**Hand-over note: pump for skid builder, after site visit**

The customer builds skids for small desalination plants, mine dust suppression and central cleaning systems. He needs a triplex plunger pump for water, about 300 a year.

**Duty**
- At least 250 l/min at 75 bar, two shifts a day.
- His 55 kW motor and belts turn the pump at 600 or 650 rpm, depending on the pulley. The flow must be reached at 600.
- The relief valve is in his pipework. It may let the pressure rise 10% above working pressure.
- Sea water, brackish water, or mine water with fine dust, up to 50 °C. The suction is flooded, at up to 3 bar.
- The skids stand outdoors and are hosed down.

**What it must fit**
- Pulley: 45 mm bore, 100 mm long, 14 mm key to DIN 6885. The shaft axis is 275 mm above the skid.
- Skid: four M16 bolts, 320 mm apart along the pump and 180 mm across. He tensions the belts by sliding the pump, and needs at least 50 mm of travel.
- Pipes: 2 in NPT suction, 1 1/4 in NPT pressure. His unloader bolts on round the pressure port with four M12 screws on a 50 mm square.
- Skids are built left- and right-handed, so the drive, the suction and the pressure line must each be possible from either side.

**Limits**
- No more than 900 mm long, 700 mm wide and 500 mm high, including everything that sticks out.
- No more than 180 kg without oil, for his workshop crane.

**Service**
The sites do their own repairs. Valves and high-pressure packings must be changeable on the skid, with the crankcase closed and the belts left on. One worn valve shouldn't mean taking out another. Today that job costs them a shift.

# The design

## What 250 l/min at the slow pulley demands

At 600 rpm, with a tenth allowed for slip and incomplete filling, each turn must sweep 250 / (0.9 × 600) = 0.463 l. The relief valve allows 75 × 1.1 = 82.5 bar, so I load the pressure side at 83 bar and the suction side at 3.5 bar.

Three 55 mm plungers with a 65.5 mm stroke sweep 3 × 2,376 mm² × 65.5 mm = 0.467 l.

- Load on each plunger: 8.3 MPa × 2,376 mm² = 19.7 kN. At most two deliver at once.
- At 650 rpm the pump sweeps 303 l/min. I rate it at 284, which allows only 6% for losses and has still to be tested. At 83 bar the water takes 42 kW. With losses I allow 46 kW, or 675 N m at the shaft.

## Main choices

|Choice|Alternative|Why it loses|
|---|---|---|
|55 mm plunger, 65.5 mm stroke|50 × 78.6 mm|Mean speed in the packings at 650 rpm rises from 1.42 to 1.70 m/s|
| |60 × 54.6 mm|Plunger load rises to 23.5 kN; packings of the same section leave 8 mm between bores, not 13|
|Suction valves lying in front, delivery valves upright on top|Both in one upright bore|The lower valve would come out past the upper one. Its cage is 61 mm wide and the upper seat 56, so the upper bore and plug must grow; the 82 mm plug heads have only 3 mm between them|
|Head split into inlet and discharge manifolds|One block|Packings could be reached only by drawing the whole head off the crankcase, suction pipe included|
|Crosshead between rod and plunger|Rod pinned to the plunger|3.9 kN of side thrust would land on ceramic and packing|
|Aluminium crankcase|Cast iron|Top, bottom and side walls alone hold about 5.6 l of metal; iron adds some 25 kg and breaks the 180 kg limit|

The split head costs three more high-pressure joints. Each is a steel spacer tube with two O-rings.

## Turning belt pull into straight plungers

Both shaft ends are 45 × 100 mm with a keyway, so either can take the pulley. A cone covers the spare one. Two taper roller bearings hold the shaft, and shims set its end play. Their life at two shifts a day has still to be worked out from plunger load and belt pull, for which I need the customer's pulley diameter and belt tension.

The throws sweep a circle of about 146 mm. The crankcase therefore has 160 mm side openings, and separate housings carry the 120 mm bearings.

The rods are 170 mm between centres. At mid-stroke they lean, and the push along them rises to 19.7 × 170 / 166.8 = 20.1 kN. The big end bears on 60 × 31.6 mm (10.6 MPa) and the small end on 28 × 30 mm (23.9 MPa). Bronze rods run directly on the pins, without shells. Crankpin fillets are 4 mm, and the rods are chamfered to clear them.

The 70 mm crosshead takes the side thrust: 19.7 × 32.75 / 166.8 = 3.9 kN, or 0.8 MPa over its 70 mm length. At that point of the stroke it lies wholly inside its bore.

## Keeping salt water and oil apart

The plunger is an alumina tube, which dust and salt hardly mark. It is weak in tension, so a stud and retainer clamp it against a stainless rod.

Two V-packings hold the pressure. Eight springs preload them with about 140 N, and the water pressure tightens them. Behind them, suction water cools the plunger and a lip seal keeps that water in. Then comes an open, drained well, where a rubber slinger throws off leakage before it reaches the oil seal.

## Valves that come out one by one

Each of the six valves is a cartridge: seat, disc, spring and cage snapped together under its own M68 plug. A 307 N spring under the plug holds it home. An M10 bolt screwed into the cage pulls it out.

The valve spring is light, about 18 N when seated. Over a 40 mm bore that is 0.15 bar, which a flooded suction can overcome. Lift is limited to 9 mm.

## Holding the head on

At the joint, pressure acts on 76 mm: 37.7 kN for each cylinder. Two neighbours load the six M16 screws round them with 12.5 kN each on average, or 80 MPa. The two screws between the neighbours take more, about 18.8 kN or 120 MPa. Two guide pins carry the discharge manifold while it is pushed on.

## Standing on the skid

Two steel channels, 125 mm high, lift the shaft to 275 mm. Their 80 mm slots give an M16 bolt 64 mm of travel. A welded plate closes each channel in the middle.

For the crane, the crankcase has an M12 eye. It stands about 100 mm behind the centre of mass, so from this eye alone the pump would hang head down. Two M8 eyes on top of the discharge manifold, 358 mm further forward, let it hang level from a sling with three adjustable legs. They carry about 157 × 100 / 358 = 44 kg between them. With the hook at least 300 mm above them, their legs lean no more than 45° and each pulls up to 22 / cos 45° = 31 kg. Such an eye holds about 95 kg at that angle. The M12 eye carries the other 113 kg and may take 240 kg at up to 45°.

## Materials and processes at 300 a year

|Pieces|Material|Process and what it asks|
|---|---|---|
|Crankcase, rear cover, shaft protector|Aluminium A356|Sand cast, machined, painted; 1.5° draft, stock in cored bores|
|Manifolds|Nickel-aluminium bronze|Sand cast with cores, machined, chrome-plated|
|Crankshaft|42CrMo4|Forged, hardened right through the crankpins' fillets, ground; draft to the die line|
|Rods and caps|Phosphor bronze|Cast; dowelled and bored as marked pairs|
|Crossheads; their pins|Cast iron; 42CrMo4|Turned; pins hardened and ground|
|Bearing housings; covers|C45; aluminium 6061|Turned|
|Plunger rods and washers, seats, discs, spacers, male adapters|Stainless 316|Turned; rods also ground|
|Plunger retainers; seal washers|Stainless 304; S235|Turned|
|Nameplate|Aluminium 5052|Laser-cut|
|Valve plugs; spring carriers|Phosphor bronze; brass|Turned|
|Valve cages; dipstick|Acetal; ABS|Moulded, with draft|
|Seal sleeves, backing rings, female adapters, filler cap|Acetal|Turned|
|Rails and stiffeners|S235|Cut, bent, welded, zinc-plated|
|Gasket and slingers; wicks|Nitrile; felt|Die-cut|
|Springs|Stainless 304|Coiled|

**Bought:** 30311 bearings, alumina plungers, V-packings, lip seals, O-rings, key, dowels, spring pins, fasteners, shims, sealing washers, lifting eyes, drain plug and pipe plugs.

## Order of assembly

1. Screw the crankcase to its rails.
2. Slide in the crossheads, with plunger rods and connecting rods, from the rear.
3. Pass the crankshaft through a side opening. Fit housings, bearings, shims and covers.
4. Bolt on the rod caps and close the rear.
5. From the front, fit oil seals, slingers, plungers and seal sleeves, then the inlet manifold.
6. Load the packings and spacers. Push the discharge manifold home.
7. Drop in the valves, screw down the plugs and fit the lifting eyes.

## Check against the brief

The model that follows still lacks fillets at the inlet manifold's rib roots. These, the depth of the crankshaft's hard layer, the bearing life and the parts unfit for sea water and hosing hold up its release.

|Target|Result|Verdict|
|---|---|---|
|250 l/min at 600 rpm, 75 bar|280 l/min swept|To be tested|
|55 kW motor|42 kW in the water at 83 bar, 650 rpm; about 46 kW with losses|To be tested|
|10% overpressure|Discharge manifold's estimated safety against yield is about 2.9 at 83 bar; the inlet manifold has less at its sharp rib roots|Not met until the rib roots are rounded; then both to be tested|
|Two shifts; salt, dust and hosing|Ceramic, bronze, stainless; replaceable seals; but brass and 304 in sea water, an open breather and no bearing life yet|Not met until these are settled; then to be tested|
|50 °C, flooded|Short of margin at full speed|Not met without a feed pump|
|3 bar at the inlet|Lip seals backed by sleeves|To be tested|
|Pulley, key, 275 mm height|45 × 100 mm ends, 14 mm key, 125 + 150 = 275 mm|Met|
|M16 bolts at 320 × 180, 50 mm travel|64 mm|Met|
|NPT ports|Right taper and pitch; the tapping hole leaves the full thread height of 0.8 × 2.21 = 1.77 mm, where one 0.6 mm wider would leave four fifths|Met, with sealant|
|Unloader screws|Four M12 on 50 mm, both sides|Met|
|Drive and pipes from either side|Two shaft ends, two inlets, two outlets|Met|
|900 × 700 × 500 mm|801 × 619 × 460 mm|Met|
|180 kg|157 kg|Met|
|Valves and packings changed on the skid|Valves singly; packings after eight screws and the pressure pipe|Met; the time it takes is to be tested|
|300 a year|Castings and turned parts suit it|Not costed|

**Weak spots**
- In phosphor bronze the discharge manifold would have an estimated safety of only about 1.5 against yield at 83 bar. Nickel-aluminium bronze yields at about 250 MPa, not 130, and brings it to 1.5 × 250 / 130 = 2.9, but is harder to cast and machine. The sharp rib roots of the inlet manifold have less. They need fillets, whose radius has to be worked out. Then both manifolds need a proof test and a long run at 83 bar, because every stroke loads them afresh and they could crack from fatigue.
- Hot water at full speed can form some vapour. It wants a short, wide suction line and a feed pump, whose pressure for 50 °C and 650 rpm has to be worked out. Can the customer fit one?
- The acetal valve cages sit under a constant spring load and will creep. I expect under 1 mm, still to be tested.
- The middle crankpin's fillets see an estimated ±350 MPa at 83 bar when the belt pulls toward the head. Their fatigue strength depends on the hardening. The hard layer therefore runs through the fillets and doesn't end at them, but its depth still has to be worked out for this stress.
- The cast shaft protector may hold small voids. It is only a guard.
- Warm sea water draws the zinc out of the brass spring carriers and pits the 304 springs and retainers. The carriers should be nickel-aluminium bronze, the springs and retainers an alloy that resists it. The 316 parts have to be checked for crevice corrosion.
- Hosing can drive water into the oil through the filler cap's open 3 mm breather hole, which needs a shield.

design.py (build123d, millimetres) builds the pieces and their assembly, and ends with product, the parts list, where each made piece names the folder of its shop programs. Its other words: bodies: what moves as one, the first standing still; joins: how the copies of a body hold; joints: a tree, each at 0 in the pose drawn; holds_by: the pair that keeps a setting, or hand, or load; stops: copies that meet at the end of a range; loops: pins that close a linkage; springs: their two ends; order: each copy with the way it comes from, and how far; show: about six seconds of the product at work; stands: false if it is held, hung or bolted down; mounted: what a wall, door or bench holds; yearly: how many are made in a year; spec: the ratings, loads, sizes and flows of such a product; aside: pushed off its place meanwhile. Part 1 of 2:

FILE: design.py
"""Triplex plunger pump: 55 mm plungers, 65.5 mm stroke, 284 l/min at 650 rpm and 83 bar."""
import functools
import math

from build123d import *


# Layout: x runs from the crank axis toward the head, z up from the plungers' axes
SHAFT_HEIGHT, PITCH, STROKE = 275, 85, 65.5
ROWS = (-PITCH, 0, PITCH)
THROWS = (60, 180, 300)  # crank angles past front dead centre
DRAFT, CORE_STOCK, OVER = 1.5, 3, 10  # castings: taper, stock in cored bores, run-on past machined faces
PLAY, CORD, GROOVE_W, GROOVE_DEPTH = 0.06, 3, 4, 2.4  # close fits; O-rings and their grooves
M10_CLEAR, M16_CLEAR, SPOT10, SPOT16, SPOT_DEPTH = 11, 17.5, 22, 26, 2
LOCK10, LOCK16, FLAT10, FLAT16 = 2.2, 3.5, 2, 3  # thickness of lock and flat washers
DOWEL_D, DOWEL_L, DOWEL_DRILL, DOWEL_SEAT, DOWEL_SLIP = 10, 30, 9.8, 9.97, 10.05  # pressed in one piece, free in the other
LEAD_ANGLE, PRESS = 30, 0.04  # cones that lead a seal or a valve in; interference of pressed pins
STEM_PRESS = 0.02  # the plunger rod's light fit in the iron crosshead; its shoulder and cross pin take the load
GUIDE_PLAY = 0.1  # of the crosshead in its bore, before the pressed pin spreads its skirt

# Rails
RAIL_L, RAIL_H, RAIL_W, RAIL_T, RAIL_X, RAIL_Y = 450, 125, 65, 6, 141, 47
SLOT_L, SLOT_W, SLOT_SPAN, FOOT_Y, STIFFENER_L, WELD_GAP = 80, 18, 320, 90, 150, 0.6
SLOTS = [(s * SLOT_SPAN / 2, FOOT_Y - RAIL_Y) for s in (-1, 1)]

# Crankcase
CASE_REAR, CASE_FRONT, CASE_TOP, NOSE_TOP, CROWN_X, CASE_EDGE = -114, 375, 116, 76, 40, 18
REAR_HALF, WAIST_HALF, NOSE_HALF, REAR_STEP, NOSE_STEP = 167, 136, 151, -35, 262
WALL, ROOM_HALF, HOLLOW_D = 12, 143, 196
BOSS_D, BOSS_Y, RIB_T = 222, 185, 11
FOOT_Z, FOOT_W, FOOT_L, SKIRT_T, SKIRT_LIFT = RAIL_H - SHAFT_HEIGHT, 40, 42, 10, 10
FEET = [(x, y) for x in (-50, -50 + SLOT_SPAN) for y in (-FOOT_Y, FOOT_Y)]
GUIDE_D, GUIDE_X, GUIDE_OD, BULKHEAD, WELL_END, MOUTH_H = 70, 128, 92, (256, 270), 327, 84
GLAND_D, GLAND_X, GLAND_MOUTH, GLAND_LEAD = 72, 246, BULKHEAD[1] + 2, 2.5  # bore of all plunger seals; seat of the rod seal
OPENING_D, RECESS_D, RECESS_Y = 160, 207, 175
LUG_D, LUG_L, LUG_Y, LUG_Z = 28, 68, 75, 115
REAR_BOLTS = [(s * y, t * z) for y, z in ((LUG_Y, LUG_Z), (153, 60)) for s in (-1, 1) for t in (-1, 1)]
STUDS, HEAD_BOLTS = [(-130, 51), (130, 51)], [(-130, -51), (130, -51), (-48, 60), (48, 60)]
CASE_DOWELS = [(-139, 0), (139, 0)]
FILLER_X, FILLER_Z, FILLER_BOSS, FILLER_THREAD, FILLER_RECESS = 90, 121, 46, 30, 38
EYE_X, EYE_Z, EYE_SPOT = 179, 107, 32
OILER_X, OILER_Z, OILER_W, WEEP_X, WEEP_D = 362, 85, 20, 305, 16
PLATE_X, PLATE_SIZE, PLATE_T = -11, (102, 158), 0.8

# Rear cover
GASKET_T, GASKET_FITTED, LID_T, LID_WALL = 1.5, 1.25, 12, 7
DOME_H, DOME_W, DOME_Z = 41, 280, (-100, 56)
DRAIN_Z, DRAIN_BOSS = WALL - CASE_TOP + 6, 30  # the hole's lower edge is level with the sump's floor
DIP_DEPTH, DIP_Z, DIP_THREAD, DIP_L, DIP_KNOB = 25, 53, 14, 75, 24
DIP_BOSS = (36, 12)
LID_SEAT, DRAIN_SEAT, DRAIN_D, DRAIN_L = LID_T - SPOT_DEPTH, DOME_H - SPOT_DEPTH, 14, 11

# Bearings and covers
BEARING_D, BEARING_OD, BEARING_T, BEARING_Y, SHIM_T = 55, 120, 31.5, 176, 0.5  # ISO 355 bearing 30311
JOURNAL_D, CUP_SEAT, CUP_FLOAT = BEARING_D + 0.03, BEARING_OD + 0.02, 0.05  # n6 and H7: the cups slide, and the shims set their end float
COVER_D, COVER_T, COVER_CIRCLE = 206, 6, 184
HUB_D, HUB_H, SHAFT_SEAL_OD, SEAL_W, SEAL_Z = 94, 11, 80, 10, 8
SPIGOT_L = BOSS_Y - BEARING_Y - SHIM_T - CUP_FLOAT
JACK_HOLES = [(0, s * COVER_CIRCLE / 2) for s in (-1, 1)]  # two cover screws draw the housing out here
COVER_BOLTS = [(p.position.X, p.position.Y) for p in PolarLocations(COVER_CIRCLE / 2, 4, 45)]
GUARD_L, GUARD_T, GUARD_WALL, GUARD_TIP, GUARD_ROOT, SKIRT_D, SKIRT_H, EAR_D = 123, 5, 4.5, 61, 86, 122, 21, 26

# Crankshaft and rods
SHAFT_END, END_D, END_L, KEY_W, KEY_H, KEY_L, KEY_DEPTH = 305, 45, 100, 14, 9, 90, 5.5  # DIN 6885 key
KEY_Z, KEYWAY_W = SHAFT_END - END_L / 2, KEY_W - 0.04  # P9
PIN_D, PIN_W, PIN_FILLET, COLLAR_D, COLLAR_W, WEB_D, END_WEB_D, SHOULDER_D, DIE_DRAFT = 60, 40, 4, 78, 5, 104, 92, 74, 14
SHOULDER_Z = BEARING_Y - BEARING_T
JOURNAL = [(END_D - 3, SHAFT_END), (END_D, SHAFT_END - 1.5), (END_D, SHAFT_END - END_L), (BEARING_D - 3, SHAFT_END - END_L),
           (JOURNAL_D, SHAFT_END - END_L - 4), (JOURNAL_D, SHOULDER_Z)]
PINS = [Vector(STROKE / 2, 0, y).rotate(Axis.Z, a) for y, a in zip(ROWS, THROWS)]
ROD_L, BIG_D, BIG_W, BIG_PLAY, SMALL_D, SMALL_W, SHANK_T, OIL_HOLE = 170, 80, 39.6, 0.1, 42, 30, 20, 5
CAP_BOLT, CAP_LUG, CAP_W = 43, 22, 108
CAP_DOWEL, CAP_DOWEL_L, CAP_DOWEL_IN = 6, 16, 9
CAP_DOWEL_SEAT, CAP_DOWEL_SLIP = CAP_DOWEL - 0.02, CAP_DOWEL + 0.01
CAP_DOWELS = [(s * CAP_BOLT, 12) for s in (-1, 1)]  # both to one side, so that the cap fits one way round only
WRIST_D, WRIST_L = 28, 62
WRIST_PIN = WRIST_D - PLAY / 2  # runs in the rod's eye
WRIST_SEAT = WRIST_PIN - PRESS  # and is pressed into the crosshead

# Crosshead and plunger, measured from the crosshead pin
HEAD_BACK, HEAD_FRONT, POCKET_SIZE, POCKET_Z = -30, 40, (60, 36), SMALL_D / 2 + 2
VENT_D, VENTS = 10, [Vector(23, 0).rotate(Axis.Z, a) for a in (-20, 20, 160, 200)]
STEM_D, STEM_END, STEM_PILOT, STEM_SPIGOT, STEM_NECK, STEM_LEAD = 35, 128, 22, 43, 31, 5
CROSS_PIN_Z = (POCKET_Z + HEAD_FRONT) / 2
SPRING_PIN_D = 5  # nominal diameter: that of the drilled hole
SPRING_PIN_L = 40  # length
SPRING_PIN_WALL = 1  # wall thickness
SPRING_PIN_CHAMFER = 1  # length of the tapered ends
SPRING_PIN_SLOT = 0.6  # slot width, fitted
SLINGER_D, SLINGER_T, KEYHOLE_D, KEYHOLE_T = 60, 4, 50, 3
PLUNGER_D, PLUNGER_L, PLUNGER_BORE, TIE_D, TIE_L, TIE_GRIP = 55, 185, 22, 14, 147, 22
PLUNGER_Z, NOSE_D, NOSE_L = STEM_END + KEYHOLE_T, 52, 6
NUT_L, NUT_HEAD, NUT_AF, NUT_GROOVE, COPPER_T = 45, 12, 30, -8, 1.5

# Inlet manifold, x from its rear face
INLET_L, FLANGE_SIZE, FLANGE_T, FLANGE_R, CYLINDER_D, PAD_X, NECK_W = 107, (298, 150), 20, 20, 88, 83, 216
GALLERY_X, GALLERY_Z, GALLERY_SIZE, GALLERY_HALF, GALLERY_D = 57, -113, 74, 151, 50
INLET_NPT, OUTLET_NPT, NPT_PITCH, NPT_TAPER, NPT_HEIGHT, NPT_L, NPT_HOLE = 60.3, 42.2, 25.4 / 11.5, 16, 1.77, 20, 26  # 2 NPT and 1-1/4 NPT, ASME B1.20.1
PIPE_PLUGS, PLUG_PROUD = {INLET_NPT: (22.4, 25.4), OUTLET_NPT: (20.3, 19.05)}, 4  # ASME B16.14 length and socket
BLOCK_SIZE, BLOCK_R, BEAD_D, BEAD_Y, SUCTION_Z, SUCTION_BOSS = (288, 100), 14, 24, 138, -90, 76
BLOCK_BOLTS = [(k * PITCH / 2, z) for k in (-3, -1, 1, 3) for z in (-35, 35)]
BLOCK_DOWELS = [(-134, 0), (134, 0)]
GUIDE_PIN_L, DOWEL_IN = 50, 17  # the pins carry the discharge manifold before it meets the spacers

# Seal stack, x from the inlet manifold's rear face
WICK_X, WICK_T, WICK_D, WICK_TAB, WICK_REACH = -15, 4, 64, 12, (40, 52)
SLEEVE_BORE, BACKING_X, BACKING_SPIGOT, RETAINER_PLAY = 64, 8, 5, 0.5
LOW_SEAL_W, LAND_D, COOLING, LINK_Z, PACKING_X, END_PLAY = 9, 57, (22, 29), (25, 33), 37, 0.4
FEMALE_BORE = PLUNGER_D + 0.2  # leaves the packing no gap to creep into
RING_BORE, VEE, FEMALE_H, PACKING_H, MALE_H, SPRING_GAP, CARRIER_H, CARRIER_POCKET = 56, (GLAND_D - PLUNGER_D) / 4, 10, 6, 7, 3, 18, 13
SPRING_CIRCLE, SPRING_HOLE, SPRINGS = (GLAND_D + RING_BORE) / 2, 5.5, 8
MALE_X = PACKING_X + FEMALE_H + 2 * PACKING_H
CARRIER_X = MALE_X + MALE_H + SPRING_GAP
SPACER_D, SPACER_HALF, CHAMBER_D, TUBE_D, TUBE_HALF, THROAT_D, RISER_D = 76, INLET_L - CARRIER_X - CARRIER_H, 62, 52, 10, 40, 44
SPACER_FLOOR = INLET_L - SPACER_HALF - END_PLAY

# Discharge manifold, x from the joint between the manifolds
JOINT_X = CASE_FRONT + INLET_L
VALVE_X, BLOCK_L, SUCTION_FACE, DELIVERY_FACE, BARREL_D, BARREL_BACK, RIB_D, RIB_OUT, SIDE_RIB = 55, 90, 124, 149, 88, 17, 19, 27, 34
RIM_R, RIM_STOCK, BULGE_D, BULGE_H, RISER_WALL = 10, 4, 66, 4, 13
OUTLET_Z, OUTLET_SIZE, OUTLET_Y, OUTLET_BOLTS, OUTLET_D, TAPPING_Y = 78, 80, (131, 160), 50, 36, 138

# Valves, z from the face that the plug seats on
PLUG_D, PLUG_T, PLUG_AF, PLUG_HEX, PLUG_THREAD, PLUG_THREAD_L, PLUG_L, PLUG_GROOVE = 82, 15, 41, 15, 68, 19, 42, -35
PLUG_POCKET, PLUG_FLOOR, TAPPED_L, BELLY_D, BELLY_Z, BELLY_CONE = 46, -14, 26, 68, (-48, -76), 20
SEAT_D, SEAT_BORE, SEAT_H, SEAT_Z, SEAT_CONE, SEAT_SPIGOT, SEAT_GROOVE, LEDGE_Z = 56, THROAT_D, 21, -86, 2.5, 6, -15.5, -93
SEAT_LEAD, PORT_D = 2.9, SEAT_BORE + 6  # the port under the seat is wider than its bore, for a puller's hook
DISC_D, DISC_T, DISC_HUB, DISC_STEM, DISC_STEM_L, LIFT = 46, 4, 8, 8, 36, 9
DISC_RIM = (DISC_D - SEAT_BORE) / 2 - SEAT_CONE  # where its 45 degree cone ends
CAGE_H, CAGE_WALL, CAGE_BORE, CAGE_TUBE, CAGE_LEG, CAGE_RING = 40, 3.5, (50, 44), 15, 12, 2
FIN_D, FIN_T, PULL_BOSS, PULL_THREAD = (61, 60), (3, 2), 14, 10
HOOK_D, HOOK_W, HOOK_Z, BARB = CAGE_BORE[0] - 1.5, 8, -3.5, 0.4
WINDOWS = PolarLocations(0, 4, 45).locations

# Coil springs: wire, outside diameter, active coils, free and fitted length
VALVE_SPRING = (2.5, 26, 5, 36, CAGE_H - CAGE_WALL - DISC_T)  # seats lightly, so that a flooded inlet fills the chamber
PLUG_SPRING = (5, 44, 3, 42, PLUG_FLOOR - SEAT_Z - CAGE_H)
PACKING_SPRING = (0.8, 5, 11, 20, CARRIER_POCKET + SPRING_GAP)

CUT, COMMON, OWN = Mode.SUBTRACT, Mode.INTERSECT, Mode.PRIVATE
UP = (Align.CENTER, Align.CENTER, Align.MIN)
ALONG_X, ALONG_Y = Rot(0, 90, 0), Rot(-90, 0, 0)


def turned(*corners):
    """A body of revolution about Z through (diameter, z) corners."""
    with BuildPart() as body:
        with BuildSketch(Plane.XZ):
            Polygon(*[(d / 2, z) for d, z in corners], align=None)
        revolve(axis=Axis.Z)
    return body.part


def ring(d, z0, z1, bore=0, edge=0, mode=Mode.ADD):
    """Feature: a cylinder or tube along Z, its outer edges chamfered by edge."""
    z0, z1 = sorted((z0, z1))
    wall = [(d - 2 * edge, z0), (d, z0 + edge), (d, z1 - edge), (d - 2 * edge, z1)] if edge else [(d, z0), (d, z1)]
    add(turned((bore, z0), *wall, (bore, z1)), mode=mode)


def sunk(d, depth, lead=1, angle=45):
    """Feature: a seal bore with its lead-in, down from z = 0."""
    add(turned((0, 0), (0, -depth), (d, -depth), (d, -lead / math.tan(math.radians(angle))), (d + 2 * lead, 0)), mode=CUT)


def drilled(d, depth, thread=0, thread_l=0):
    """Feature: a drilled hole down from z = 0, tapped if thread is given."""
    mouth = [(d, -thread_l), (thread, -thread_l), (thread, 0)] if thread else [(d, 0)]
    add(turned((0, 0), (0, -depth - d / 2 * math.tan(math.radians(20))), (d, -depth), *mouth), mode=CUT)


def tapped(d, pitch, length):
    drilled(d - pitch, length + 2 * pitch, d, length)


def npt_major(pipe, depth):
    """The major diameter of an NPT port at this depth; its face is the hand-tight gauge plane."""
    return pipe - 0.2 - depth / NPT_TAPER


def npt_minor(pipe, depth):  # leaves the thread its full height, 0.8 of the pitch; sealant fills the crests
    return npt_major(pipe, depth) - 2 * NPT_HEIGHT


def pipe_thread(pipe):
    """Feature: a taper pipe thread down from z = 0, with its countersink and tapping hole."""
    major = [(npt_major(pipe, z), -z) for z in (NPT_L, 1)]
    minor = [(npt_minor(pipe, z), -z) for z in (NPT_HOLE, NPT_L)]
    add(turned((0, 0), (0, -NPT_HOLE), *minor, *major, (npt_major(pipe, 1) + 2, 0)), mode=CUT)


def groove(bore, z):
    """Feature: the groove for an O-ring that seals in this bore."""
    ring(bore + 1, z - GROOVE_W / 2, z + GROOVE_W / 2, bore - 2 * GROOVE_DEPTH, mode=CUT)


def hexagon(af, z0, z1):
    """Feature: a hexagon with its top corners turned off."""
    with BuildPart() as head:
        with BuildSketch(Plane.XY.offset(z0)):
            RegularPolygon(af / 2, 6, major_radius=False)
        extrude(amount=z1 - z0)
        add(turned((0, z0), (1.2 * af, z0), (1.2 * af, z1 - 0.07 * af), (0.96 * af, z1), (0, z1)), mode=COMMON)
    add(head.part)


def drafted(sketch, ahead, behind):
    """Feature: a sketch in the parting plane, drawn out to both sides with draft."""
    for amount in (ahead, -behind):
        if amount:
            extrude(sketch, amount, taper=DRAFT)


def on_face(x, points, way=1):
    """Places at (y, z) points of a face across X, z pointing out of it."""
    return [Pos(x, y, z) * Rot(0, 90 * way, 0) for y, z in points]


def between(lo, hi):
    """Feature: the machined outer faces; what lies beyond them goes."""
    add(Solid.make_box(*(Vector(hi) - Vector(lo)), Plane(lo)), mode=COMMON)


def in_rows(z=0):
    return [(y, z) for y in ROWS]


SIDES = [Rot(90, 0, 0), Rot(-90, 0, 0)]  # z out of the near and the far side


def make_rail():
    with BuildPart() as rail:
        Box(RAIL_L, RAIL_H, RAIL_W, align=UP)
        with Locations((0, 0, RAIL_T)):  # root radius of the channel left out
            Box(RAIL_L, RAIL_H - 2 * RAIL_T, RAIL_W, align=UP, mode=CUT)
        with BuildSketch(Plane.XZ), Locations(*SLOTS):
            SlotOverall(SLOT_L, SLOT_W)
        extrude(amount=RAIL_H, both=True, mode=CUT)
    return rail.part


def make_stiffener():  # stands on the rail's lower flange; the upper seam bridges the gap
    with BuildPart() as plate:
        Box(STIFFENER_L, RAIL_H - 2 * RAIL_T - WELD_GAP, RAIL_T, align=UP)
    return plate.part


def case_form(plan, inset, edge):
    """The tapered form of the case over a half plan, inset from its top and bottom."""
    with BuildPart() as form:
        with BuildSketch() as outline:
            Polygon(*[(x, -y) for x, y in plan], *plan[::-1], align=None)
            steps = outline.vertices().filter_by_position(Axis.X, plan[0][0] + 1, plan[-1][0] - 1)
            if steps:
                fillet(steps, edge + 7)
        extrude(amount=CASE_TOP + 1, taper=DRAFT)
        drop, run = CASE_TOP - NOSE_TOP, CASE_FRONT - CROWN_X
        crown = (run ** 2 + drop ** 2) / (2 * drop)
        with BuildSketch(Plane.XZ):
            with BuildLine():
                flat = Polyline((CASE_FRONT + 50, 0), (CASE_REAR - 50, 0), (CASE_REAR - 50, CASE_TOP - inset), (CROWN_X, CASE_TOP - inset))
                arc = JernArc(flat @ 1, (1, 0), crown - inset, -16)
                Line(arc @ 1, flat @ 0)
            make_face()
        extrude(amount=BOSS_Y, both=True, mode=COMMON)
        fillet([e for e in form.edges() if e.bounding_box().min.Z > 1 and abs(e.center().Y) > 100 and e.center().Z > 60], edge)
        mirror(about=Plane.XY)
    return form.part


@functools.cache
def case_body():
    """The crankcase as moulded, parted at shaft height."""
    plan = [(CASE_REAR - OVER, REAR_HALF), (REAR_STEP, REAR_HALF), (REAR_STEP + REAR_HALF - WAIST_HALF, WAIST_HALF),
            (NOSE_STEP, WAIST_HALF), (NOSE_STEP + NOSE_HALF - WAIST_HALF + 2, NOSE_HALF), (CASE_FRONT + OVER, NOSE_HALF)]
    with BuildPart() as case:
        add(case_form(plan, 0, CASE_EDGE))
        with Locations(*SIDES):  # bearing bosses
            add(turned((0, 100), (2 * CASE_TOP - 1, 100), (BOSS_D, BOSS_Y + OVER), (0, BOSS_Y + OVER)))
        fillet(case.edges(Select.NEW), 8)
        with BuildSketch(Plane.YZ.offset(BOSS_D / 2 - OVER)):  # side ribs
            SlotOverall(2 * NOSE_HALF - 1, RIB_T)
        extrude(amount=NOSE_STEP + 25 - BOSS_D / 2 + OVER)
        fillet(case.edges(Select.NEW), 3)
        with BuildPart(mode=OWN) as lug:  # for the rear cover's screws
            with BuildSketch(Plane.XZ):
                with BuildLine():
                    back = Polyline((0, LUG_L + OVER), (0, -OVER), (LUG_D / 2, -OVER), (LUG_D / 2, LUG_L / 3))
                    TangentArc(back @ 1, back @ 0, tangent=(0, 1))
                make_face()
            revolve(axis=Axis.Z)
        with Locations(*on_face(CASE_REAR, REAR_BOLTS[:4])):
            add(lug.part)
        with BuildSketch(Plane.XY.offset(-NOSE_TOP), mode=OWN) as feet, Locations(*FEET):
            RectangleRounded(FOOT_L + 4, FOOT_W + 4, 5)
        drafted(feet.sketch, 0, -FOOT_Z - NOSE_TOP + OVER)
        with BuildSketch(Plane.XY.offset(-NOSE_TOP), mode=OWN) as skirts:
            with Locations(*[(FEET[0][0] + SLOT_SPAN / 2, s * (FOOT_Y + (FOOT_W - SKIRT_T) / 2)) for s in (-1, 1)]):
                Rectangle(SLOT_SPAN, SKIRT_T + 4)
        drafted(skirts.sketch, 0, -FOOT_Z - NOSE_TOP - SKIRT_LIFT)
        with Locations((FILLER_X, 0, CASE_TOP - WALL)):
            Cone(FILLER_BOSS / 2 + 1, FILLER_BOSS / 2, FILLER_Z + 2 - CASE_TOP + WALL, align=UP)
        fillet(case.edges(Select.NEW), 3)
        with BuildSketch(Plane.XY.offset(NOSE_TOP - 4), mode=OWN) as oilers, Locations(*[(OILER_X - OILER_W, y) for y in ROWS]):
            SlotCenterToCenter(2 * OILER_W, OILER_W)
        drafted(oilers.sketch, OILER_Z - NOSE_TOP + 4, 0)
        fillet(case.edges(Select.NEW), 2)
    return case.part

@functools.cache
def case_room():
    """The core: crank chamber, crosshead guides and the dry well in front of them."""
    inner = WAIST_HALF - WALL
    with BuildPart() as room:
        add(case_form([(CASE_REAR - 4 * OVER, ROOM_HALF), (REAR_STEP - 20, ROOM_HALF), (REAR_STEP + 5, inner), (BULKHEAD[0], inner)], WALL, 10))
        with BuildSketch(Plane.YZ.offset(GUIDE_X)) as guides:
            with Locations(*in_rows()):
                Circle(GUIDE_OD / 2)
            fillet([v for v in guides.vertices() if abs(v.Y) > 1], 8)
        extrude(amount=BULKHEAD[1] - GUIDE_X, mode=CUT)
        with Locations((EYE_X, 0, 0)):  # post under the lifting eye
            Cylinder(EYE_SPOT / 2 + 2, CASE_TOP, align=UP, mode=CUT)
        with Locations(ALONG_Y):
            ring(HOLLOW_D, -ROOM_HALF + 1, ROOM_HALF - 1, edge=6)
            ring(OPENING_D - 2 * CORE_STOCK, -BOSS_Y - 4 * OVER, BOSS_Y + 4 * OVER)
        with Locations(*on_face(0, in_rows())):
            ring(GUIDE_D - 2 * CORE_STOCK, GUIDE_X - OVER, BULKHEAD[1] + OVER)
        add(case_form([(BULKHEAD[1], inner + 3), (WELL_END, inner + 3)], WALL, 10))
        with BuildSketch(Plane.YZ.offset(WELL_END - OVER)):
            SlotCenterToCenter(2 * PITCH, MOUTH_H)
            with Locations(*in_rows(-MOUTH_H / 2)):  # the wicks' long tabs lie in these, and keep the seal retainers upright
                RectangleRounded(WICK_TAB + 3, 2 * (WICK_REACH[1] + 2) - MOUTH_H, 3)
        extrude(amount=CASE_FRONT - WELL_END + 5 * OVER)
    return room.part


def make_crankcase():
    with BuildPart() as case:
        add(case_body())
        between((CASE_REAR, -BOSS_Y, FOOT_Z), (CASE_FRONT, BOSS_Y, 2 * CASE_TOP))
        add(case_room(), mode=CUT)
        with Locations(*SIDES):
            ring(RECESS_D, RECESS_Y, BOSS_Y, mode=CUT)
            with Locations((0, 0, RECESS_Y)):
                sunk(OPENING_D, RECESS_Y - ROOM_HALF + 2)
                with Locations(*COVER_BOLTS):
                    tapped(10, 1.5, 23)
        with Locations(*on_face(0, in_rows())):
            ring(GUIDE_D, GUIDE_X - 1, GLAND_X, mode=CUT)
            with Locations((0, 0, GLAND_MOUTH)):
                sunk(GLAND_D, GLAND_MOUTH - GLAND_X, GLAND_LEAD, LEAD_ANGLE)
        with Locations(*on_face(CASE_REAR, REAR_BOLTS, -1)):
            tapped(10, 1.5, 20)
        with Locations(*on_face(CASE_FRONT, STUDS + HEAD_BOLTS)):
            tapped(16, 2, 31)
        with Locations(*on_face(CASE_FRONT, CASE_DOWELS)):
            drilled(DOWEL_DRILL, 20, DOWEL_SEAT, 18)
        with Locations(*[Pos(x, y, FOOT_Z) * Rot(180, 0, 0) for x, y in FEET]):
            tapped(16, 2, 31)
        with Locations((FILLER_X, 0, FILLER_Z)):
            ring(FILLER_BOSS + 4, 0, OVER, mode=CUT)
            ring(FILLER_RECESS, -GROOVE_DEPTH, 0, mode=CUT)
            ring(FILLER_THREAD, -2 * WALL, 0, mode=CUT)
        with Locations((EYE_X, 0, EYE_Z)):
            ring(EYE_SPOT, 0, OVER, mode=CUT)
            tapped(12, 1.75, 25)
        with Locations(*[(OILER_X, y, OILER_Z) for y in ROWS]):
            drilled(6.8, OILER_Z - MOUTH_H / 2 + 4, 8, 12)
        with Locations((WEEP_X, 0, 0)):  # drains the well
            ring(WEEP_D, -CASE_TOP, 0, mode=CUT)
    return case.part


def lid_outline():
    with BuildSketch() as outline:
        RectangleRounded(2 * REAR_HALF - 2, 2 * CASE_TOP, CASE_EDGE)
        with Locations(*REAR_BOLTS[:4]):
            Circle(LUG_D / 2)
        fillet([v for v in outline.vertices() if abs(abs(v.X) - LUG_Y) < LUG_D and abs(v.Y) > LUG_Z], 6)
    return outline.sketch


def make_rear_gasket():
    with BuildPart() as gasket:
        with BuildSketch():
            add(lid_outline())
            RectangleRounded(2 * ROOM_HALF, 2 * (CASE_TOP - WALL), 10, mode=CUT)
            with Locations(*REAR_BOLTS):
                Circle(M10_CLEAR / 2, mode=CUT)
        extrude(amount=GASKET_T)
    return gasket.part


@functools.cache
def lid_body():
    """The rear cover as moulded: a flange and a dome, whose flat top takes the dipstick."""
    low, high = DOME_Z
    with BuildPart() as lid:
        drafted(Pos(0, 0, -CORE_STOCK) * lid_outline(), LID_T + CORE_STOCK, 0)
        with BuildSketch(mode=OWN) as dome, Locations((0, (low + high) / 2)):
            RectangleRounded(DOME_W, high - low, 20)
        drafted(dome.sketch, DOME_H, 0)
        fillet(lid.edges(Select.NEW).filter_by_position(Axis.Z, 1, DOME_H), 3)
        fillet(lid.edges().group_by(Axis.Z)[-1], 6)
        with Locations((0, DRAIN_Z, 0)):
            Cone(DRAIN_BOSS / 2 + 1, DRAIN_BOSS / 2, DOME_H, align=UP)
        with BuildSketch(mode=OWN) as boss, Locations((0, high + 1 - DIP_BOSS[1] / 2)):  # wall round the dipstick's seat
            RectangleRounded(*DIP_BOSS, 3)
        drafted(boss.sketch, DOME_H, 0)
    return lid.part


def lid_room():
    """The core of the dome."""
    low, high = DOME_Z
    with BuildPart() as room:
        with BuildSketch(mode=OWN) as mouth, Locations((0, (low + high - LID_WALL) / 2)):
            RectangleRounded(DOME_W - 2 * LID_WALL, high - low - 3 * LID_WALL, 14)
        drafted(mouth.sketch, DOME_H - LID_WALL, 3 * OVER)
        fillet(room.edges().group_by(Axis.Z)[-1], 3)
        with Locations((0, DRAIN_Z, DRAIN_SEAT - DRAIN_L)):
            Cone(DRAIN_D - 1, DRAIN_D + 1, DRAIN_L, align=UP, mode=CUT)
        with BuildSketch(mode=OWN) as gutter, Locations((0, DRAIN_Z + DRAIN_D / 2)):  # from the sump to the drain
            SlotCenterToCenter(DRAIN_D, DRAIN_D + 3, rotation=90)
        drafted(gutter.sketch, DRAIN_SEAT - DRAIN_L, 3 * OVER)
    return room.part


def make_rear_cover():
    with BuildPart() as lid:
        add(lid_body())
        add(lid_room(), mode=CUT)
        split(bisect_by=Plane.XY)
        with Locations(*REAR_BOLTS):
            ring(M10_CLEAR, 0, LID_T, mode=CUT)
            ring(SPOT10, LID_SEAT, LID_T, mode=CUT)
        with Locations((0, DRAIN_Z, DRAIN_SEAT)):
            ring(SPOT10, 0, SPOT_DEPTH, mode=CUT)
            ring(DRAIN_D, -DRAIN_L, 0, mode=CUT)
        with Locations(Pos(0, DIP_Z, DIP_DEPTH) * ALONG_Y):
            ring(DIP_KNOB + 1, 0, 4, mode=CUT)
            ring(DIP_THREAD, -3 * LID_WALL, 0, mode=CUT)
    return lid.part


def dipstick_body():
    """The dipstick as moulded; two steps in its stem mark the oil level."""
    stem = [(0, -DIP_L), (2.2, -DIP_L), (2.4, 8 - DIP_L), (2.8, 8 - DIP_L), (3.1, 20 - DIP_L), (3.5, 20 - DIP_L), (4.3, -15)]
    knob = [(DIP_KNOB, 0), (DIP_KNOB - 0.4, 16), (DIP_KNOB - 6, 16), (DIP_KNOB - 6.6, 3), (7.5, 3), (7, -12.5), (0, -12.5)]
    return turned(*stem, (DIP_THREAD + 0.4, -15), (DIP_THREAD + 0.8, 0), *knob)


def make_dipstick():
    with BuildPart() as stick:
        add(dipstick_body())
        add(turned((DIP_THREAD - 2, -15), (DIP_THREAD, -14), (DIP_THREAD, -3), (DIP_THREAD - 2.5, -3), (DIP_THREAD - 2.5, 0), (DIP_KNOB, 0), (DIP_KNOB, -15)), mode=CUT)
    return stick.part


def make_filler_cap():
    with BuildPart() as cap:
        hexagon(FILLER_BOSS, 0, 11)
        ring(FILLER_BOSS - 4, 9, 14, edge=1.5)
        ring(FILLER_THREAD, -4, 0)
        ring(FILLER_THREAD - 2.5, -7, -4)
        ring(FILLER_THREAD, -18, -7, edge=1)
        ring(16, -18, 8, mode=CUT)
        with Locations(Pos(0, 0, 5) * ALONG_Y):  # breather hole
            ring(3, 0, FILLER_BOSS, mode=CUT)
    return cap.part


def make_nameplate():
    with BuildPart() as plate:
        with BuildSketch():
            Ellipse(PLATE_SIZE[0] / 2, PLATE_SIZE[1] / 2)
        extrude(amount=PLATE_T)
    return plate.part


def make_bearing_housing():
    flange = BOSS_Y - RECESS_Y
    with BuildPart() as housing:
        ring(COVER_D, -flange, 0, edge=0.5)
        ring(OPENING_D - PLAY, ROOM_HALF - BOSS_Y, -1, edge=1.5)
        sunk(CUP_SEAT, BOSS_Y - ROOM_HALF)
        groove(OPENING_D, -flange - 8)
        with Locations(*COVER_BOLTS):
            ring(M10_CLEAR, -flange, 0, mode=CUT)
        with Locations(*JACK_HOLES):
            ring(10, -flange, 0, mode=CUT)
    return housing.part


def make_bearing_cover():
    with BuildPart() as cover:
        ring(COVER_D, 0, COVER_T, edge=1)
        ring(HUB_D, 1, HUB_H, edge=1.5)
        ring(CUP_SEAT - 0.1, -SPIGOT_L, 1, edge=0.5)
        groove(BEARING_OD, -SPIGOT_L / 2)
        ring(BEARING_OD - 16, -SPIGOT_L, SEAL_Z - SEAL_W - 2, mode=CUT)
        with Locations(Pos(0, 0, SEAL_Z - SEAL_W - 2) * Rot(180, 0, 0)):
            sunk(SHAFT_SEAL_OD, SEAL_W + 2)
        ring(BEARING_D + 3, 0, HUB_H, mode=CUT)
        with Locations(*COVER_BOLTS):
            ring(M10_CLEAR, 0, COVER_T, mode=CUT)
    return cover.part


@functools.cache
def guard_body():
    """The shaft protector as moulded."""
    with BuildPart() as guard:
        with BuildSketch(Plane.XY.offset(-2), mode=OWN) as flange:
            big, ear, span = SKIRT_D / 2 + 3, EAR_D / 2, COVER_CIRCLE / 2
            lean = math.degrees(math.acos((big - ear) / span))
            Circle(big)
            with GridLocations(COVER_CIRCLE, 0, 2, 1):
                Circle(ear)
            a, b = Vector(big, 0).rotate(Axis.Z, lean), Vector(span, 0) + Vector(ear, 0).rotate(Axis.Z, lean)
            Polygon(b, a, (-a.X, a.Y), (-b.X, b.Y), -b, -a, (a.X, -a.Y), (b.X, -b.Y), align=None)
        drafted(flange.sketch, GUARD_T + 2, 0)
        add(turned((0, GUARD_T), (SKIRT_D, GUARD_T), (GUARD_ROOT, SKIRT_H), (GUARD_TIP, GUARD_L), (0, GUARD_L)))
        fillet(guard.edges().filter_by_position(Axis.Z, SKIRT_H - 1, SKIRT_H + 1).filter_by(GeomType.CIRCLE), 6)
        fillet(guard.edges().group_by(Axis.Z)[-1], 4)
    return guard.part


def guard_room():
    """The core of the cone."""
    w, roof = 2 * GUARD_WALL, GUARD_L - GUARD_WALL
    return turned((0, -4 * OVER), (SKIRT_D - w - 4, -4 * OVER), (SKIRT_D - w, -2), (HUB_D + 8, HUB_H - COVER_T + 2), (GUARD_ROOT - w, SKIRT_H - 3), (GUARD_TIP - w, roof), (0, roof))


def make_shaft_protector():
    with BuildPart() as guard:
        add(guard_body())
        add(guard_room(), mode=CUT)
        split(bisect_by=Plane.XY)
        with GridLocations(COVER_CIRCLE, 0, 2, 1):
            ring(M10_CLEAR, 0, GUARD_T, mode=CUT)
    return guard.part


def crank_stations():
    """Centre and diameter of the round faces between which the four webs run."""
    reach = Vector(0, 0, PIN_W / 2 + COLLAR_W)
    shoulder = Vector(0, 0, SHOULDER_Z - COLLAR_W)
    return [(-shoulder, SHOULDER_D), *[(p + s * reach, COLLAR_D) for p in PINS for s in (-1, 1)], (shoulder, SHOULDER_D)]


def forged_round(centre, d):
    """A section of the forging: round, and run out with draft to the die line."""
    ridge, flank = Vector(d / 2 / math.cos(math.radians(DIE_DRAFT)), 0), Vector(d / 2, 0).rotate(Axis.Z, DIE_DRAFT)
    with BuildSketch(Plane(centre, x_dir=(1, 0, 0), z_dir=(0, 0, 1)), mode=OWN) as section:
        with BuildLine():
            for s in (-1, 1):
                Polyline((s * flank.X, flank.Y), ridge * s, (s * flank.X, -flank.Y))
                ThreePointArc((flank.X, s * flank.Y), (0, s * d / 2), (-flank.X, s * flank.Y))
        make_face()
    return section.sketch


@functools.cache
def crank_webs():
    stations = crank_stations()
    with BuildPart() as webs:
        for (a, da), (b, db) in zip(stations[::2], stations[1::2]):
            loft([forged_round(a, da), forged_round((a + b) / 2, WEB_D if da == db else END_WEB_D), forged_round(b, db)])
    return webs.part


def make_crankshaft():
    with BuildPart() as throw:
        extrude(forged_round((0, 0, 0), COLLAR_D), PIN_W / 2 + COLLAR_W, both=True)
        ring(WEB_D, -PIN_W / 2, PIN_W / 2, bore=PIN_D - BIG_PLAY, mode=CUT)
        fillet(throw.edges().filter_by(GeomType.CIRCLE).group_by(SortBy.RADIUS)[0], PIN_FILLET)
    with BuildPart() as end:
        extrude(forged_round((0, 0, SHOULDER_Z), SHOULDER_D), COLLAR_W, dir=(0, 0, -1))
        add(turned((0, SHAFT_END), *JOURNAL, (0, SHOULDER_Z)))
        with BuildSketch(Plane.YZ.offset(END_D / 2 - KEY_DEPTH)), Locations((0, KEY_Z)):
            SlotOverall(KEY_L, KEYWAY_W, rotation=90)
        extrude(amount=KEY_H, mode=CUT)
    with BuildPart() as crank:
        add(crank_webs())
        with Locations(*PINS):
            add(throw.part)
        with Locations(Rot(0, 0, 0), Rot(180, 0, 0)):
            add(end.part)
    return crank.part


def big_end(way):
    """Feature: half of a big end as moulded, toward +x or -x of the joint."""
    with BuildSketch(mode=OWN) as half:
        Circle(BIG_D / 2)
        RectangleRounded(2 * CAP_LUG + (4 if way < 0 else 8), CAP_W, 5)
        fillet([v for v in half.vertices() if abs(v.Y) < BIG_D / 2 and abs(v.Y) > 1], 4)
        Circle(PIN_D / 2 - CORE_STOCK, mode=CUT)
        split(bisect_by=Plane.YZ.offset(-way * CORE_STOCK), keep=Keep.TOP if way > 0 else Keep.BOTTOM)
    drafted(half.sketch, BIG_W / 2 + 2, BIG_W / 2 + 2)


def bored_big_end():  # rod and cap are dowelled and bolted together for this, and stay a marked pair
    """Feature: the big end's bore, chamfered to clear the crankpin's fillets."""
    r, h = PIN_D, BIG_W / 2
    add(turned((0, -h), (r + 2 * PIN_FILLET, -h), (r, PIN_FILLET - h), (r, h - PIN_FILLET), (r + 2 * PIN_FILLET, h), (0, h)), mode=CUT)


@functools.cache
def rod_body():
    root = PIN_D / 2 + 2
    with BuildPart() as rod:
        big_end(1)
        with BuildSketch(mode=OWN) as shank:
            Polygon((root, -17), (ROD_L, -12), (ROD_L, 12), (root, 17), align=None)
        drafted(shank.sketch, SHANK_T / 2, SHANK_T / 2)
        with BuildSketch(mode=OWN) as eye, Locations((ROD_L, 0)):
            Circle(SMALL_D / 2)
        drafted(eye.sketch, SMALL_W / 2 + 2, SMALL_W / 2 + 2)
        for plane in (Plane.XY, -Plane.XY):
            with BuildSketch(plane.offset(SHANK_T / 2)):
                SlotCenterPoint((ROD_L * 0.55, 0), (ROD_L * 0.75, 0), 14)
            extrude(amount=-4, taper=20, mode=CUT)
    return rod.part


def make_connecting_rod():
    with BuildPart() as rod:
        add(rod_body())
        between((0, -CAP_W, -BIG_W / 2), (2 * ROD_L, CAP_W, BIG_W / 2))
        bored_big_end()
        with Locations((ROD_L, 0, 0)):
            ring(WRIST_D, -SMALL_W, SMALL_W, mode=CUT)
            for s in (-1, 1):
                ring(SMALL_D + 2, s * SMALL_W / 2, s * SMALL_W, mode=CUT)
        with Locations(*on_face(0, [(-CAP_BOLT, 0), (CAP_BOLT, 0)])):
            ring(10, 0, CAP_LUG + 8, mode=CUT)
        with Locations(*on_face(0, CAP_DOWELS, -1)):
            drilled(CAP_DOWEL - 0.2, CAP_DOWEL_IN + 2, CAP_DOWEL_SEAT, CAP_DOWEL_IN + 1)
        with Locations(Pos(ROD_L, 0, 0) * ALONG_Y):  # oil holes above and below the pin, clear of its load
            ring(OIL_HOLE, -SMALL_D, SMALL_D, mode=CUT)
    return rod.part


@functools.cache
def cap_body():
    with BuildPart() as cap:
        big_end(-1)
    return cap.part


def make_rod_cap():
    with BuildPart() as cap:
        add(cap_body())
        between((-BIG_D, -CAP_W, -BIG_W / 2), (0, CAP_W, BIG_W / 2))
        bored_big_end()
        with Locations(*on_face(0, [(-CAP_BOLT, 0), (CAP_BOLT, 0)], -1)):
            ring(10.5, 0, CAP_LUG, mode=CUT)
            ring(20, CAP_LUG, BIG_D / 2, mode=CUT)
        with Locations(*on_face(0, CAP_DOWELS)):
            drilled(CAP_DOWEL - 0.2, CAP_DOWEL_IN + 2, CAP_DOWEL_SLIP, CAP_DOWEL_IN + 1)
        with Locations(ALONG_X):
            ring(OIL_HOLE, -BIG_D, 0, mode=CUT)
    return cap.part


def cross_hole():
    """Feature: the hole of the pin that locks the plunger rod in the crosshead."""
    with Locations(Pos(0, 0, CROSS_PIN_Z) * ALONG_Y):
        ring(SPRING_PIN_D, -GUIDE_D, GUIDE_D, mode=CUT)


def make_crosshead():
    with BuildPart() as head:
        ring(GUIDE_D - GUIDE_PLAY, HEAD_BACK, HEAD_FRONT, edge=1)
        with BuildSketch(Plane.XY.offset(HEAD_BACK)):
            SlotOverall(*POCKET_SIZE)
        extrude(amount=POCKET_Z - HEAD_BACK, mode=CUT)
        with Locations((0, 0, HEAD_FRONT)):
            sunk(STEM_PILOT, HEAD_FRONT - POCKET_Z)
        with Locations(ALONG_Y):
            ring(WRIST_SEAT, -GUIDE_D, GUIDE_D, mode=CUT)
        cross_hole()
        with Locations(*VENTS):  # let oil and air pass to and from the rod seal
            ring(VENT_D, POCKET_Z, HEAD_FRONT, mode=CUT)
    return head.part


def make_crosshead_pin():
    with BuildPart() as pin:
        ring(WRIST_PIN, -WRIST_L / 2, WRIST_L / 2, edge=1)
    return pin.part


def stem_body(stock=0):
    """The plunger rod as turned, with stock on the diameters that are ground. A cone leads the oil seal's lip on; the slinger sits in front of it."""
    d, neck = STEM_D + stock, STEM_END - SLINGER_T
    cone = STEM_LEAD * (d - STEM_NECK) / (STEM_D - STEM_NECK)
    with BuildPart() as stem:
        ring(STEM_PILOT + STEM_PRESS + stock, POCKET_Z, HEAD_FRONT + 2, edge=1 + stock / 2)
        add(turned((0, HEAD_FRONT), (d, HEAD_FRONT), (d, neck - cone), (STEM_NECK, neck), (STEM_NECK, STEM_END), (0, STEM_END)))
        ring(PLUNGER_BORE - PLAY, STEM_END - 2, STEM_END + STEM_SPIGOT, edge=1)
    return stem.part


def make_plunger_rod():
    with BuildPart() as rod:
        add(stem_body())
        cross_hole()
        with Locations((0, 0, STEM_END + STEM_SPIGOT)):
            tapped(TIE_D, 2, TIE_GRIP + 4)
    return rod.part


def make_plunger_retainer():
    with BuildPart() as nut:
        hexagon(NUT_AF, 0, NUT_HEAD)
        ring(PLUNGER_BORE - PLAY, -NUT_L, 2, edge=1)
        groove(PLUNGER_BORE, NUT_GROOVE)  # the O-ring has no back-up ring
        with Locations(Pos(0, 0, -NUT_L) * Rot(180, 0, 0)):
            tapped(TIE_D, 2, 28)
    return nut.part


def make_washer(d, bore, thickness):
    with BuildPart() as washer:
        ring(d, 0, thickness, bore)
    return washer.part


def make_slinger():
    return make_washer(SLINGER_D, STEM_NECK - 0.6, SLINGER_T)


def make_seal_washer():
    return make_washer(GLAND_D - 0.4, STEM_D + 10, 2)

def make_plunger_washer():
    return make_washer(KEYHOLE_D, PLUNGER_BORE + 0.5, KEYHOLE_T)


def make_wick():  # holds oil against the plunger, fed through the oiler hole over its short tab
    with BuildPart() as wick:
        with BuildSketch():
            Circle(WICK_D / 2)
            with Locations(((WICK_REACH[1] - WICK_REACH[0]) / 2, 0)):
                RectangleRounded(sum(WICK_REACH), WICK_TAB, 2)
            Circle(PLUNGER_D / 2, mode=CUT)
        extrude(amount=WICK_T)
    return wick.part


SLEEVE_X = GLAND_X + 2 + SEAL_W
SLEEVE_L, SLEEVE_RIM, SLEEVE_DRAIN = CASE_FRONT + WICK_X - SLEEVE_X, WICK_T + BACKING_SPIGOT, 12
SLEEVE_DRAINS = [Pos(0, 0, WEEP_X - SLEEVE_X) * Rot(0, 0, a) * ALONG_X for a in (0, 60, 120)]  # six holes: it drains however it is turned


def make_seal_sleeve():  # with the backing ring, the two-piece seal retainer
    with BuildPart() as sleeve:
        ring(GLAND_D - 0.2, 0, SLEEVE_L + SLEEVE_RIM, bore=RING_BORE + 1, edge=0.5)
        ring(SLEEVE_BORE, 0, SLEEVE_L - 4, mode=CUT)
        with Locations((0, 0, SLEEVE_L)):  # the rim round the wick sits on the backing ring's spigot, and takes the thrust of the low-pressure seal
            ring(WICK_D + 1, 0, SLEEVE_RIM, mode=CUT)
            Box(MOUTH_H, WICK_TAB + 1, SLEEVE_RIM, align=UP, mode=CUT)
        with Locations(*SLEEVE_DRAINS):
            ring(SLEEVE_DRAIN, -GLAND_D, GLAND_D, mode=CUT)
    return sleeve.part


def make_seal_backing_ring():
    with BuildPart() as backing:
        ring(GLAND_D - 0.2, BACKING_SPIGOT, BACKING_X - RETAINER_PLAY - WICK_X - WICK_T, bore=RING_BORE, edge=0.5)
        ring(WICK_D + 0.9, 0, BACKING_SPIGOT + 1, bore=RING_BORE, edge=0.5)
    return backing.part


@functools.cache
def block_outline():
    """The bolted block that both manifolds share, with a bead for each dowel."""
    with BuildSketch() as outline:
        RectangleRounded(*BLOCK_SIZE, BLOCK_R)
        with GridLocations(2 * BEAD_Y, 0, 2, 1):
            Circle(BEAD_D / 2)
        fillet([v for v in outline.vertices() if 1 < abs(v.Y) < BEAD_D], 4)
    return outline.sketch


def port_block(x, y0, y1, z, size, radius):
    """Feature: a square boss along Y with round corners, drafted from the parting at x."""
    with BuildPart() as boss:
        with BuildSketch(Plane.YZ.offset(x), mode=OWN) as middle, Locations(((y0 + y1) / 2, z)):
            Rectangle(abs(y1 - y0), size + 1)
        drafted(middle.sketch, size / 2, size / 2)
        fillet([e for e in boss.edges().filter_by(Axis.Y) if abs(e.center().X - x) > 1], radius)
    add(boss.part)


@functools.cache
def inlet_body():
    """The inlet manifold as moulded, parted through the gallery."""
    with BuildPart() as body:
        with BuildSketch(Plane.YZ.offset(FLANGE_T), mode=OWN) as flange:
            RectangleRounded(*FLANGE_SIZE, FLANGE_R)
        drafted(flange.sketch, 0, FLANGE_T + OVER)
        fillet(body.edges().group_by(Axis.X)[-1], 2)
        with BuildSketch(Plane.YZ.offset(FLANGE_T)) as waist:
            with Locations(*in_rows()):
                Circle(CYLINDER_D / 2)
            Rectangle(2 * PITCH, CYLINDER_D / 2)
            with Locations(*in_rows(CYLINDER_D / 2)):
                Circle(4)
            with Locations((0, SUCTION_Z / 2)):
                Rectangle(NECK_W, -SUCTION_Z)
            fillet([v for v in waist.vertices() if abs(v.Y) > 1 and v.Y > SUCTION_Z + 1], 3)
        extrude(amount=PAD_X - FLANGE_T)
        with BuildSketch(Plane.YZ.offset(FLANGE_T), mode=OWN) as bridge, Locations((0, LINK_Z[0])):  # wall of the link between the cooling rings
            Rectangle(2 * PITCH, 2 * (LINK_Z[1] - LINK_Z[0] + 7))
        drafted(bridge.sketch, PACKING_X - FLANGE_T, 0)
        drafted(Plane.YZ.offset(PAD_X) * block_outline(), INLET_L - PAD_X + OVER, 0)
        port_block(GALLERY_X, -GALLERY_HALF - OVER, GALLERY_HALF + OVER, GALLERY_Z, GALLERY_SIZE, 14)
        with BuildSketch(Plane.YZ.offset(GALLERY_X), mode=OWN) as bosses:
            with Locations((0, SUCTION_Z)):
                SlotCenterToCenter(2 * PITCH, SUCTION_BOSS + 2)
            with Locations((0, SUCTION_Z / 2 - 10)):
                Rectangle(NECK_W - 2, -SUCTION_Z - 20)
        drafted(bosses.sketch, INLET_L - GALLERY_X + OVER, 0)
    return body.part


@functools.cache
def inlet_room():
    """The core: gallery, feeds, cylinders, and the passages that cool the plungers.
    The cylinder that draws lowers the pressure in its pocket: water rises from the other two pockets, crosses the link and sinks round its plunger."""
    with BuildPart() as room:
        with Locations(Pos(GALLERY_X, 0, GALLERY_Z) * ALONG_Y):
            ring(GALLERY_D, -GALLERY_HALF - 4 * OVER, GALLERY_HALF + 4 * OVER)
        with BuildPart(mode=OWN) as chamber, Locations((GALLERY_X + 2, 0, GALLERY_Z)):  # a pocket in the neck for each cylinder
            height = -GALLERY_Z - BLOCK_SIZE[1] / 2 - 3
            Box(GALLERY_D + 2, NECK_W - 2 * WALL + 4, height, align=UP)
            with GridLocations(0, PITCH, 1, 2):
                Box(2 * GALLERY_D, WALL - 4, height, align=UP, mode=CUT)
            fillet(chamber.edges(), 8)
        add(chamber.part)
        with Locations(*on_face(0, in_rows(SUCTION_Z))):
            ring(THROAT_D, GALLERY_X - 8, INLET_L + 4 * OVER, edge=4)
        with Locations(*on_face(0, in_rows())):
            ring(LAND_D - 2 * CORE_STOCK, -4 * OVER, INLET_L)
            ring(GLAND_D - 2 * CORE_STOCK, PACKING_X + CORE_STOCK, INLET_L + 4 * OVER)
            ring(GLAND_D - 2, *COOLING, edge=2)
        with Locations((sum(COOLING) / 2, 0, LINK_Z[0])):  # links the rings at their crowns, so that no air stays there
            Box(COOLING[1] - COOLING[0], 2 * PITCH, LINK_Z[1] - LINK_Z[0], align=UP)
        for y in ROWS:
            start, end = Vector(sum(COOLING) / 2, y, -LAND_D / 2), Vector(GALLERY_X - 12, y, GALLERY_Z + 10)
            with Locations(Plane(start, z_dir=end - start)):
                ring(10, 0, (end - start).length)
    return room.part


def make_inlet_manifold():
    with BuildPart() as manifold:
        add(inlet_body())
        between((0, -GALLERY_HALF, 2 * GALLERY_Z), (INLET_L, GALLERY_HALF, FLANGE_SIZE[1]))
        add(inlet_room(), mode=CUT)
        with Locations(*on_face(0, in_rows(), -1)):
            sunk(GLAND_D, BACKING_X + LOW_SEAL_W)
            ring(LAND_D, -INLET_L, 0, mode=CUT)
        with Locations(*on_face(INLET_L, in_rows())):
            sunk(SPACER_D, INLET_L - SPACER_FLOOR)
        with Locations(*on_face(SPACER_FLOOR, in_rows())):
            sunk(GLAND_D, SPACER_FLOOR - PACKING_X)
        with Locations(*on_face(INLET_L, in_rows(SUCTION_Z))):
            sunk(TUBE_D, TUBE_HALF + END_PLAY)
        with Locations(*on_face(INLET_L, BLOCK_BOLTS)):
            tapped(16, 2, 29)
        with Locations(*on_face(INLET_L, BLOCK_DOWELS)):
            drilled(DOWEL_DRILL, 20, DOWEL_SEAT, 18)
        with Locations(*on_face(0, STUDS + HEAD_BOLTS)):
            ring(M16_CLEAR, 0, FLANGE_T, mode=CUT)
        with Locations(*on_face(0, CASE_DOWELS)):
            ring(DOWEL_SLIP, 0, FLANGE_T, mode=CUT)
        with Locations(*[Pos(GALLERY_X, 0, GALLERY_Z) * side * Pos(0, 0, GALLERY_HALF) for side in SIDES]):
            pipe_thread(INLET_NPT)
    return manifold.part


VALVE_PLACES = on_face(SUCTION_FACE, in_rows(SUCTION_Z)) + [Pos(VALVE_X, y, DELIVERY_FACE) for y in ROWS]
OUTLETS = [Pos(VALVE_X, 0, OUTLET_Z) * side * Pos(0, 0, OUTLET_Y[1]) for side in SIDES]


def barrel(*corners):
    """Feature: a valve's barrel through (diameter, z) corners, with a rounded rim at the last."""
    with BuildPart() as body:
        add(turned((0, corners[0][1]), *corners, (0, corners[-1][1])))
        fillet(body.edges().group_by(Axis.Z)[-1], RIM_R)
    add(body.part)


@functools.cache
def discharge_body():
    """The discharge manifold as moulded, parted through the upright valves."""
    parting, top = Plane.YZ.offset(VALVE_X), DELIVERY_FACE + OVER
    ribs, neck = (-PITCH / 2, PITCH / 2), PITCH + RISER_D / 2 + RISER_WALL
    with BuildPart() as body:
        with BuildSketch(parting, mode=OWN) as block:  # with the neck round the risers
            add(block_outline())
            with Locations((0, SUCTION_Z)):
                SlotCenterToCenter(2 * PITCH, SUCTION_BOSS + 2)
            with Locations((0, SUCTION_Z / 2 - 10)):
                Rectangle(2 * neck, -SUCTION_Z - 20)
            fillet([v for v in block.vertices() if abs(abs(v.X) - neck) < 0.1 and v.Y > SUCTION_Z / 2 - 10], 5)
        drafted(block.sketch, BLOCK_L - VALVE_X, VALVE_X + OVER)
        fillet(body.edges().group_by(Axis.X)[-1], 2)
        ahead, slope = SUCTION_FACE + RIM_STOCK - VALVE_X, 2 * math.tan(math.radians(DRAFT))
        with Locations(*on_face(VALVE_X, in_rows(SUCTION_Z))):  # suction valves
            back, d = BARREL_BACK - VALVE_X, BARREL_D + 3
            barrel((d + back * slope - 5, back), (d + back * slope, back + 3), (d, 0), (d - ahead * slope, ahead))
        fillet(body.edges(Select.NEW), 3)
        with BuildSketch(parting, mode=OWN) as webs, Locations(*[(y, SUCTION_Z) for y in ribs]):
            SlotCenterToCenter(2 * RIB_OUT, RIB_D + 3, rotation=90)
        drafted(webs.sketch, ahead + OVER, 0)
        with Locations(*on_face(VALVE_X, [(s * (PITCH + SIDE_RIB), SUCTION_Z - SIDE_RIB) for s in (-1, 1)])):
            d = RIB_D + 8
            barrel((d / 2, -12), (d - 3, -8), (d, 0), (d - ahead * slope, ahead))
        with Locations(*[(VALVE_X, y, 0) for y in ROWS]):  # delivery valves
            barrel((BARREL_D - 24, 24), (BARREL_D, 34), (BARREL_D, DELIVERY_FACE + RIM_STOCK))
        fillet(body.edges(Select.NEW).filter_by_position(Axis.Z, 0, BLOCK_SIZE[1] / 2 + 1), 3)
        radius = (BULGE_D ** 2 / 4 + BULGE_H ** 2) / (2 * BULGE_H)
        with Locations(*on_face(BLOCK_L + BULGE_H - radius, in_rows())):  # the plunger chambers' ends bulge
            Sphere(radius, arc_size1=math.degrees(math.acos((BULGE_D / 2 + 2) / radius)), align=None)
        with BuildSketch(Plane.XY.offset(BLOCK_SIZE[1] / 2 - 5)), Locations((VALVE_X, 0)):
            RectangleRounded(2 * RIB_OUT - 2, 2 * OUTLET_Y[0] + 4, 14)
        extrude(amount=top - BLOCK_SIZE[1] / 2 + 5)
        with BuildSketch(Plane.XY.offset(OUTLET_Z)), Locations((VALVE_X, 0)):
            SlotCenterToCenter(2 * TAPPING_Y, RIB_D, rotation=90)
        extrude(amount=top - OUTLET_Z)
        with Locations(*[(VALVE_X + RIB_OUT - 3, y, OUTLET_Z + 20) for y in ribs]):
            Cylinder(RIB_D / 2, top - OUTLET_Z - 20, align=UP)
            Sphere(RIB_D / 2)
        for s in (-1, 1):
            port_block(VALVE_X, s * (OUTLET_Y[0] - 4), s * (OUTLET_Y[1] + OVER), OUTLET_Z, OUTLET_SIZE, 12)
    return body.part
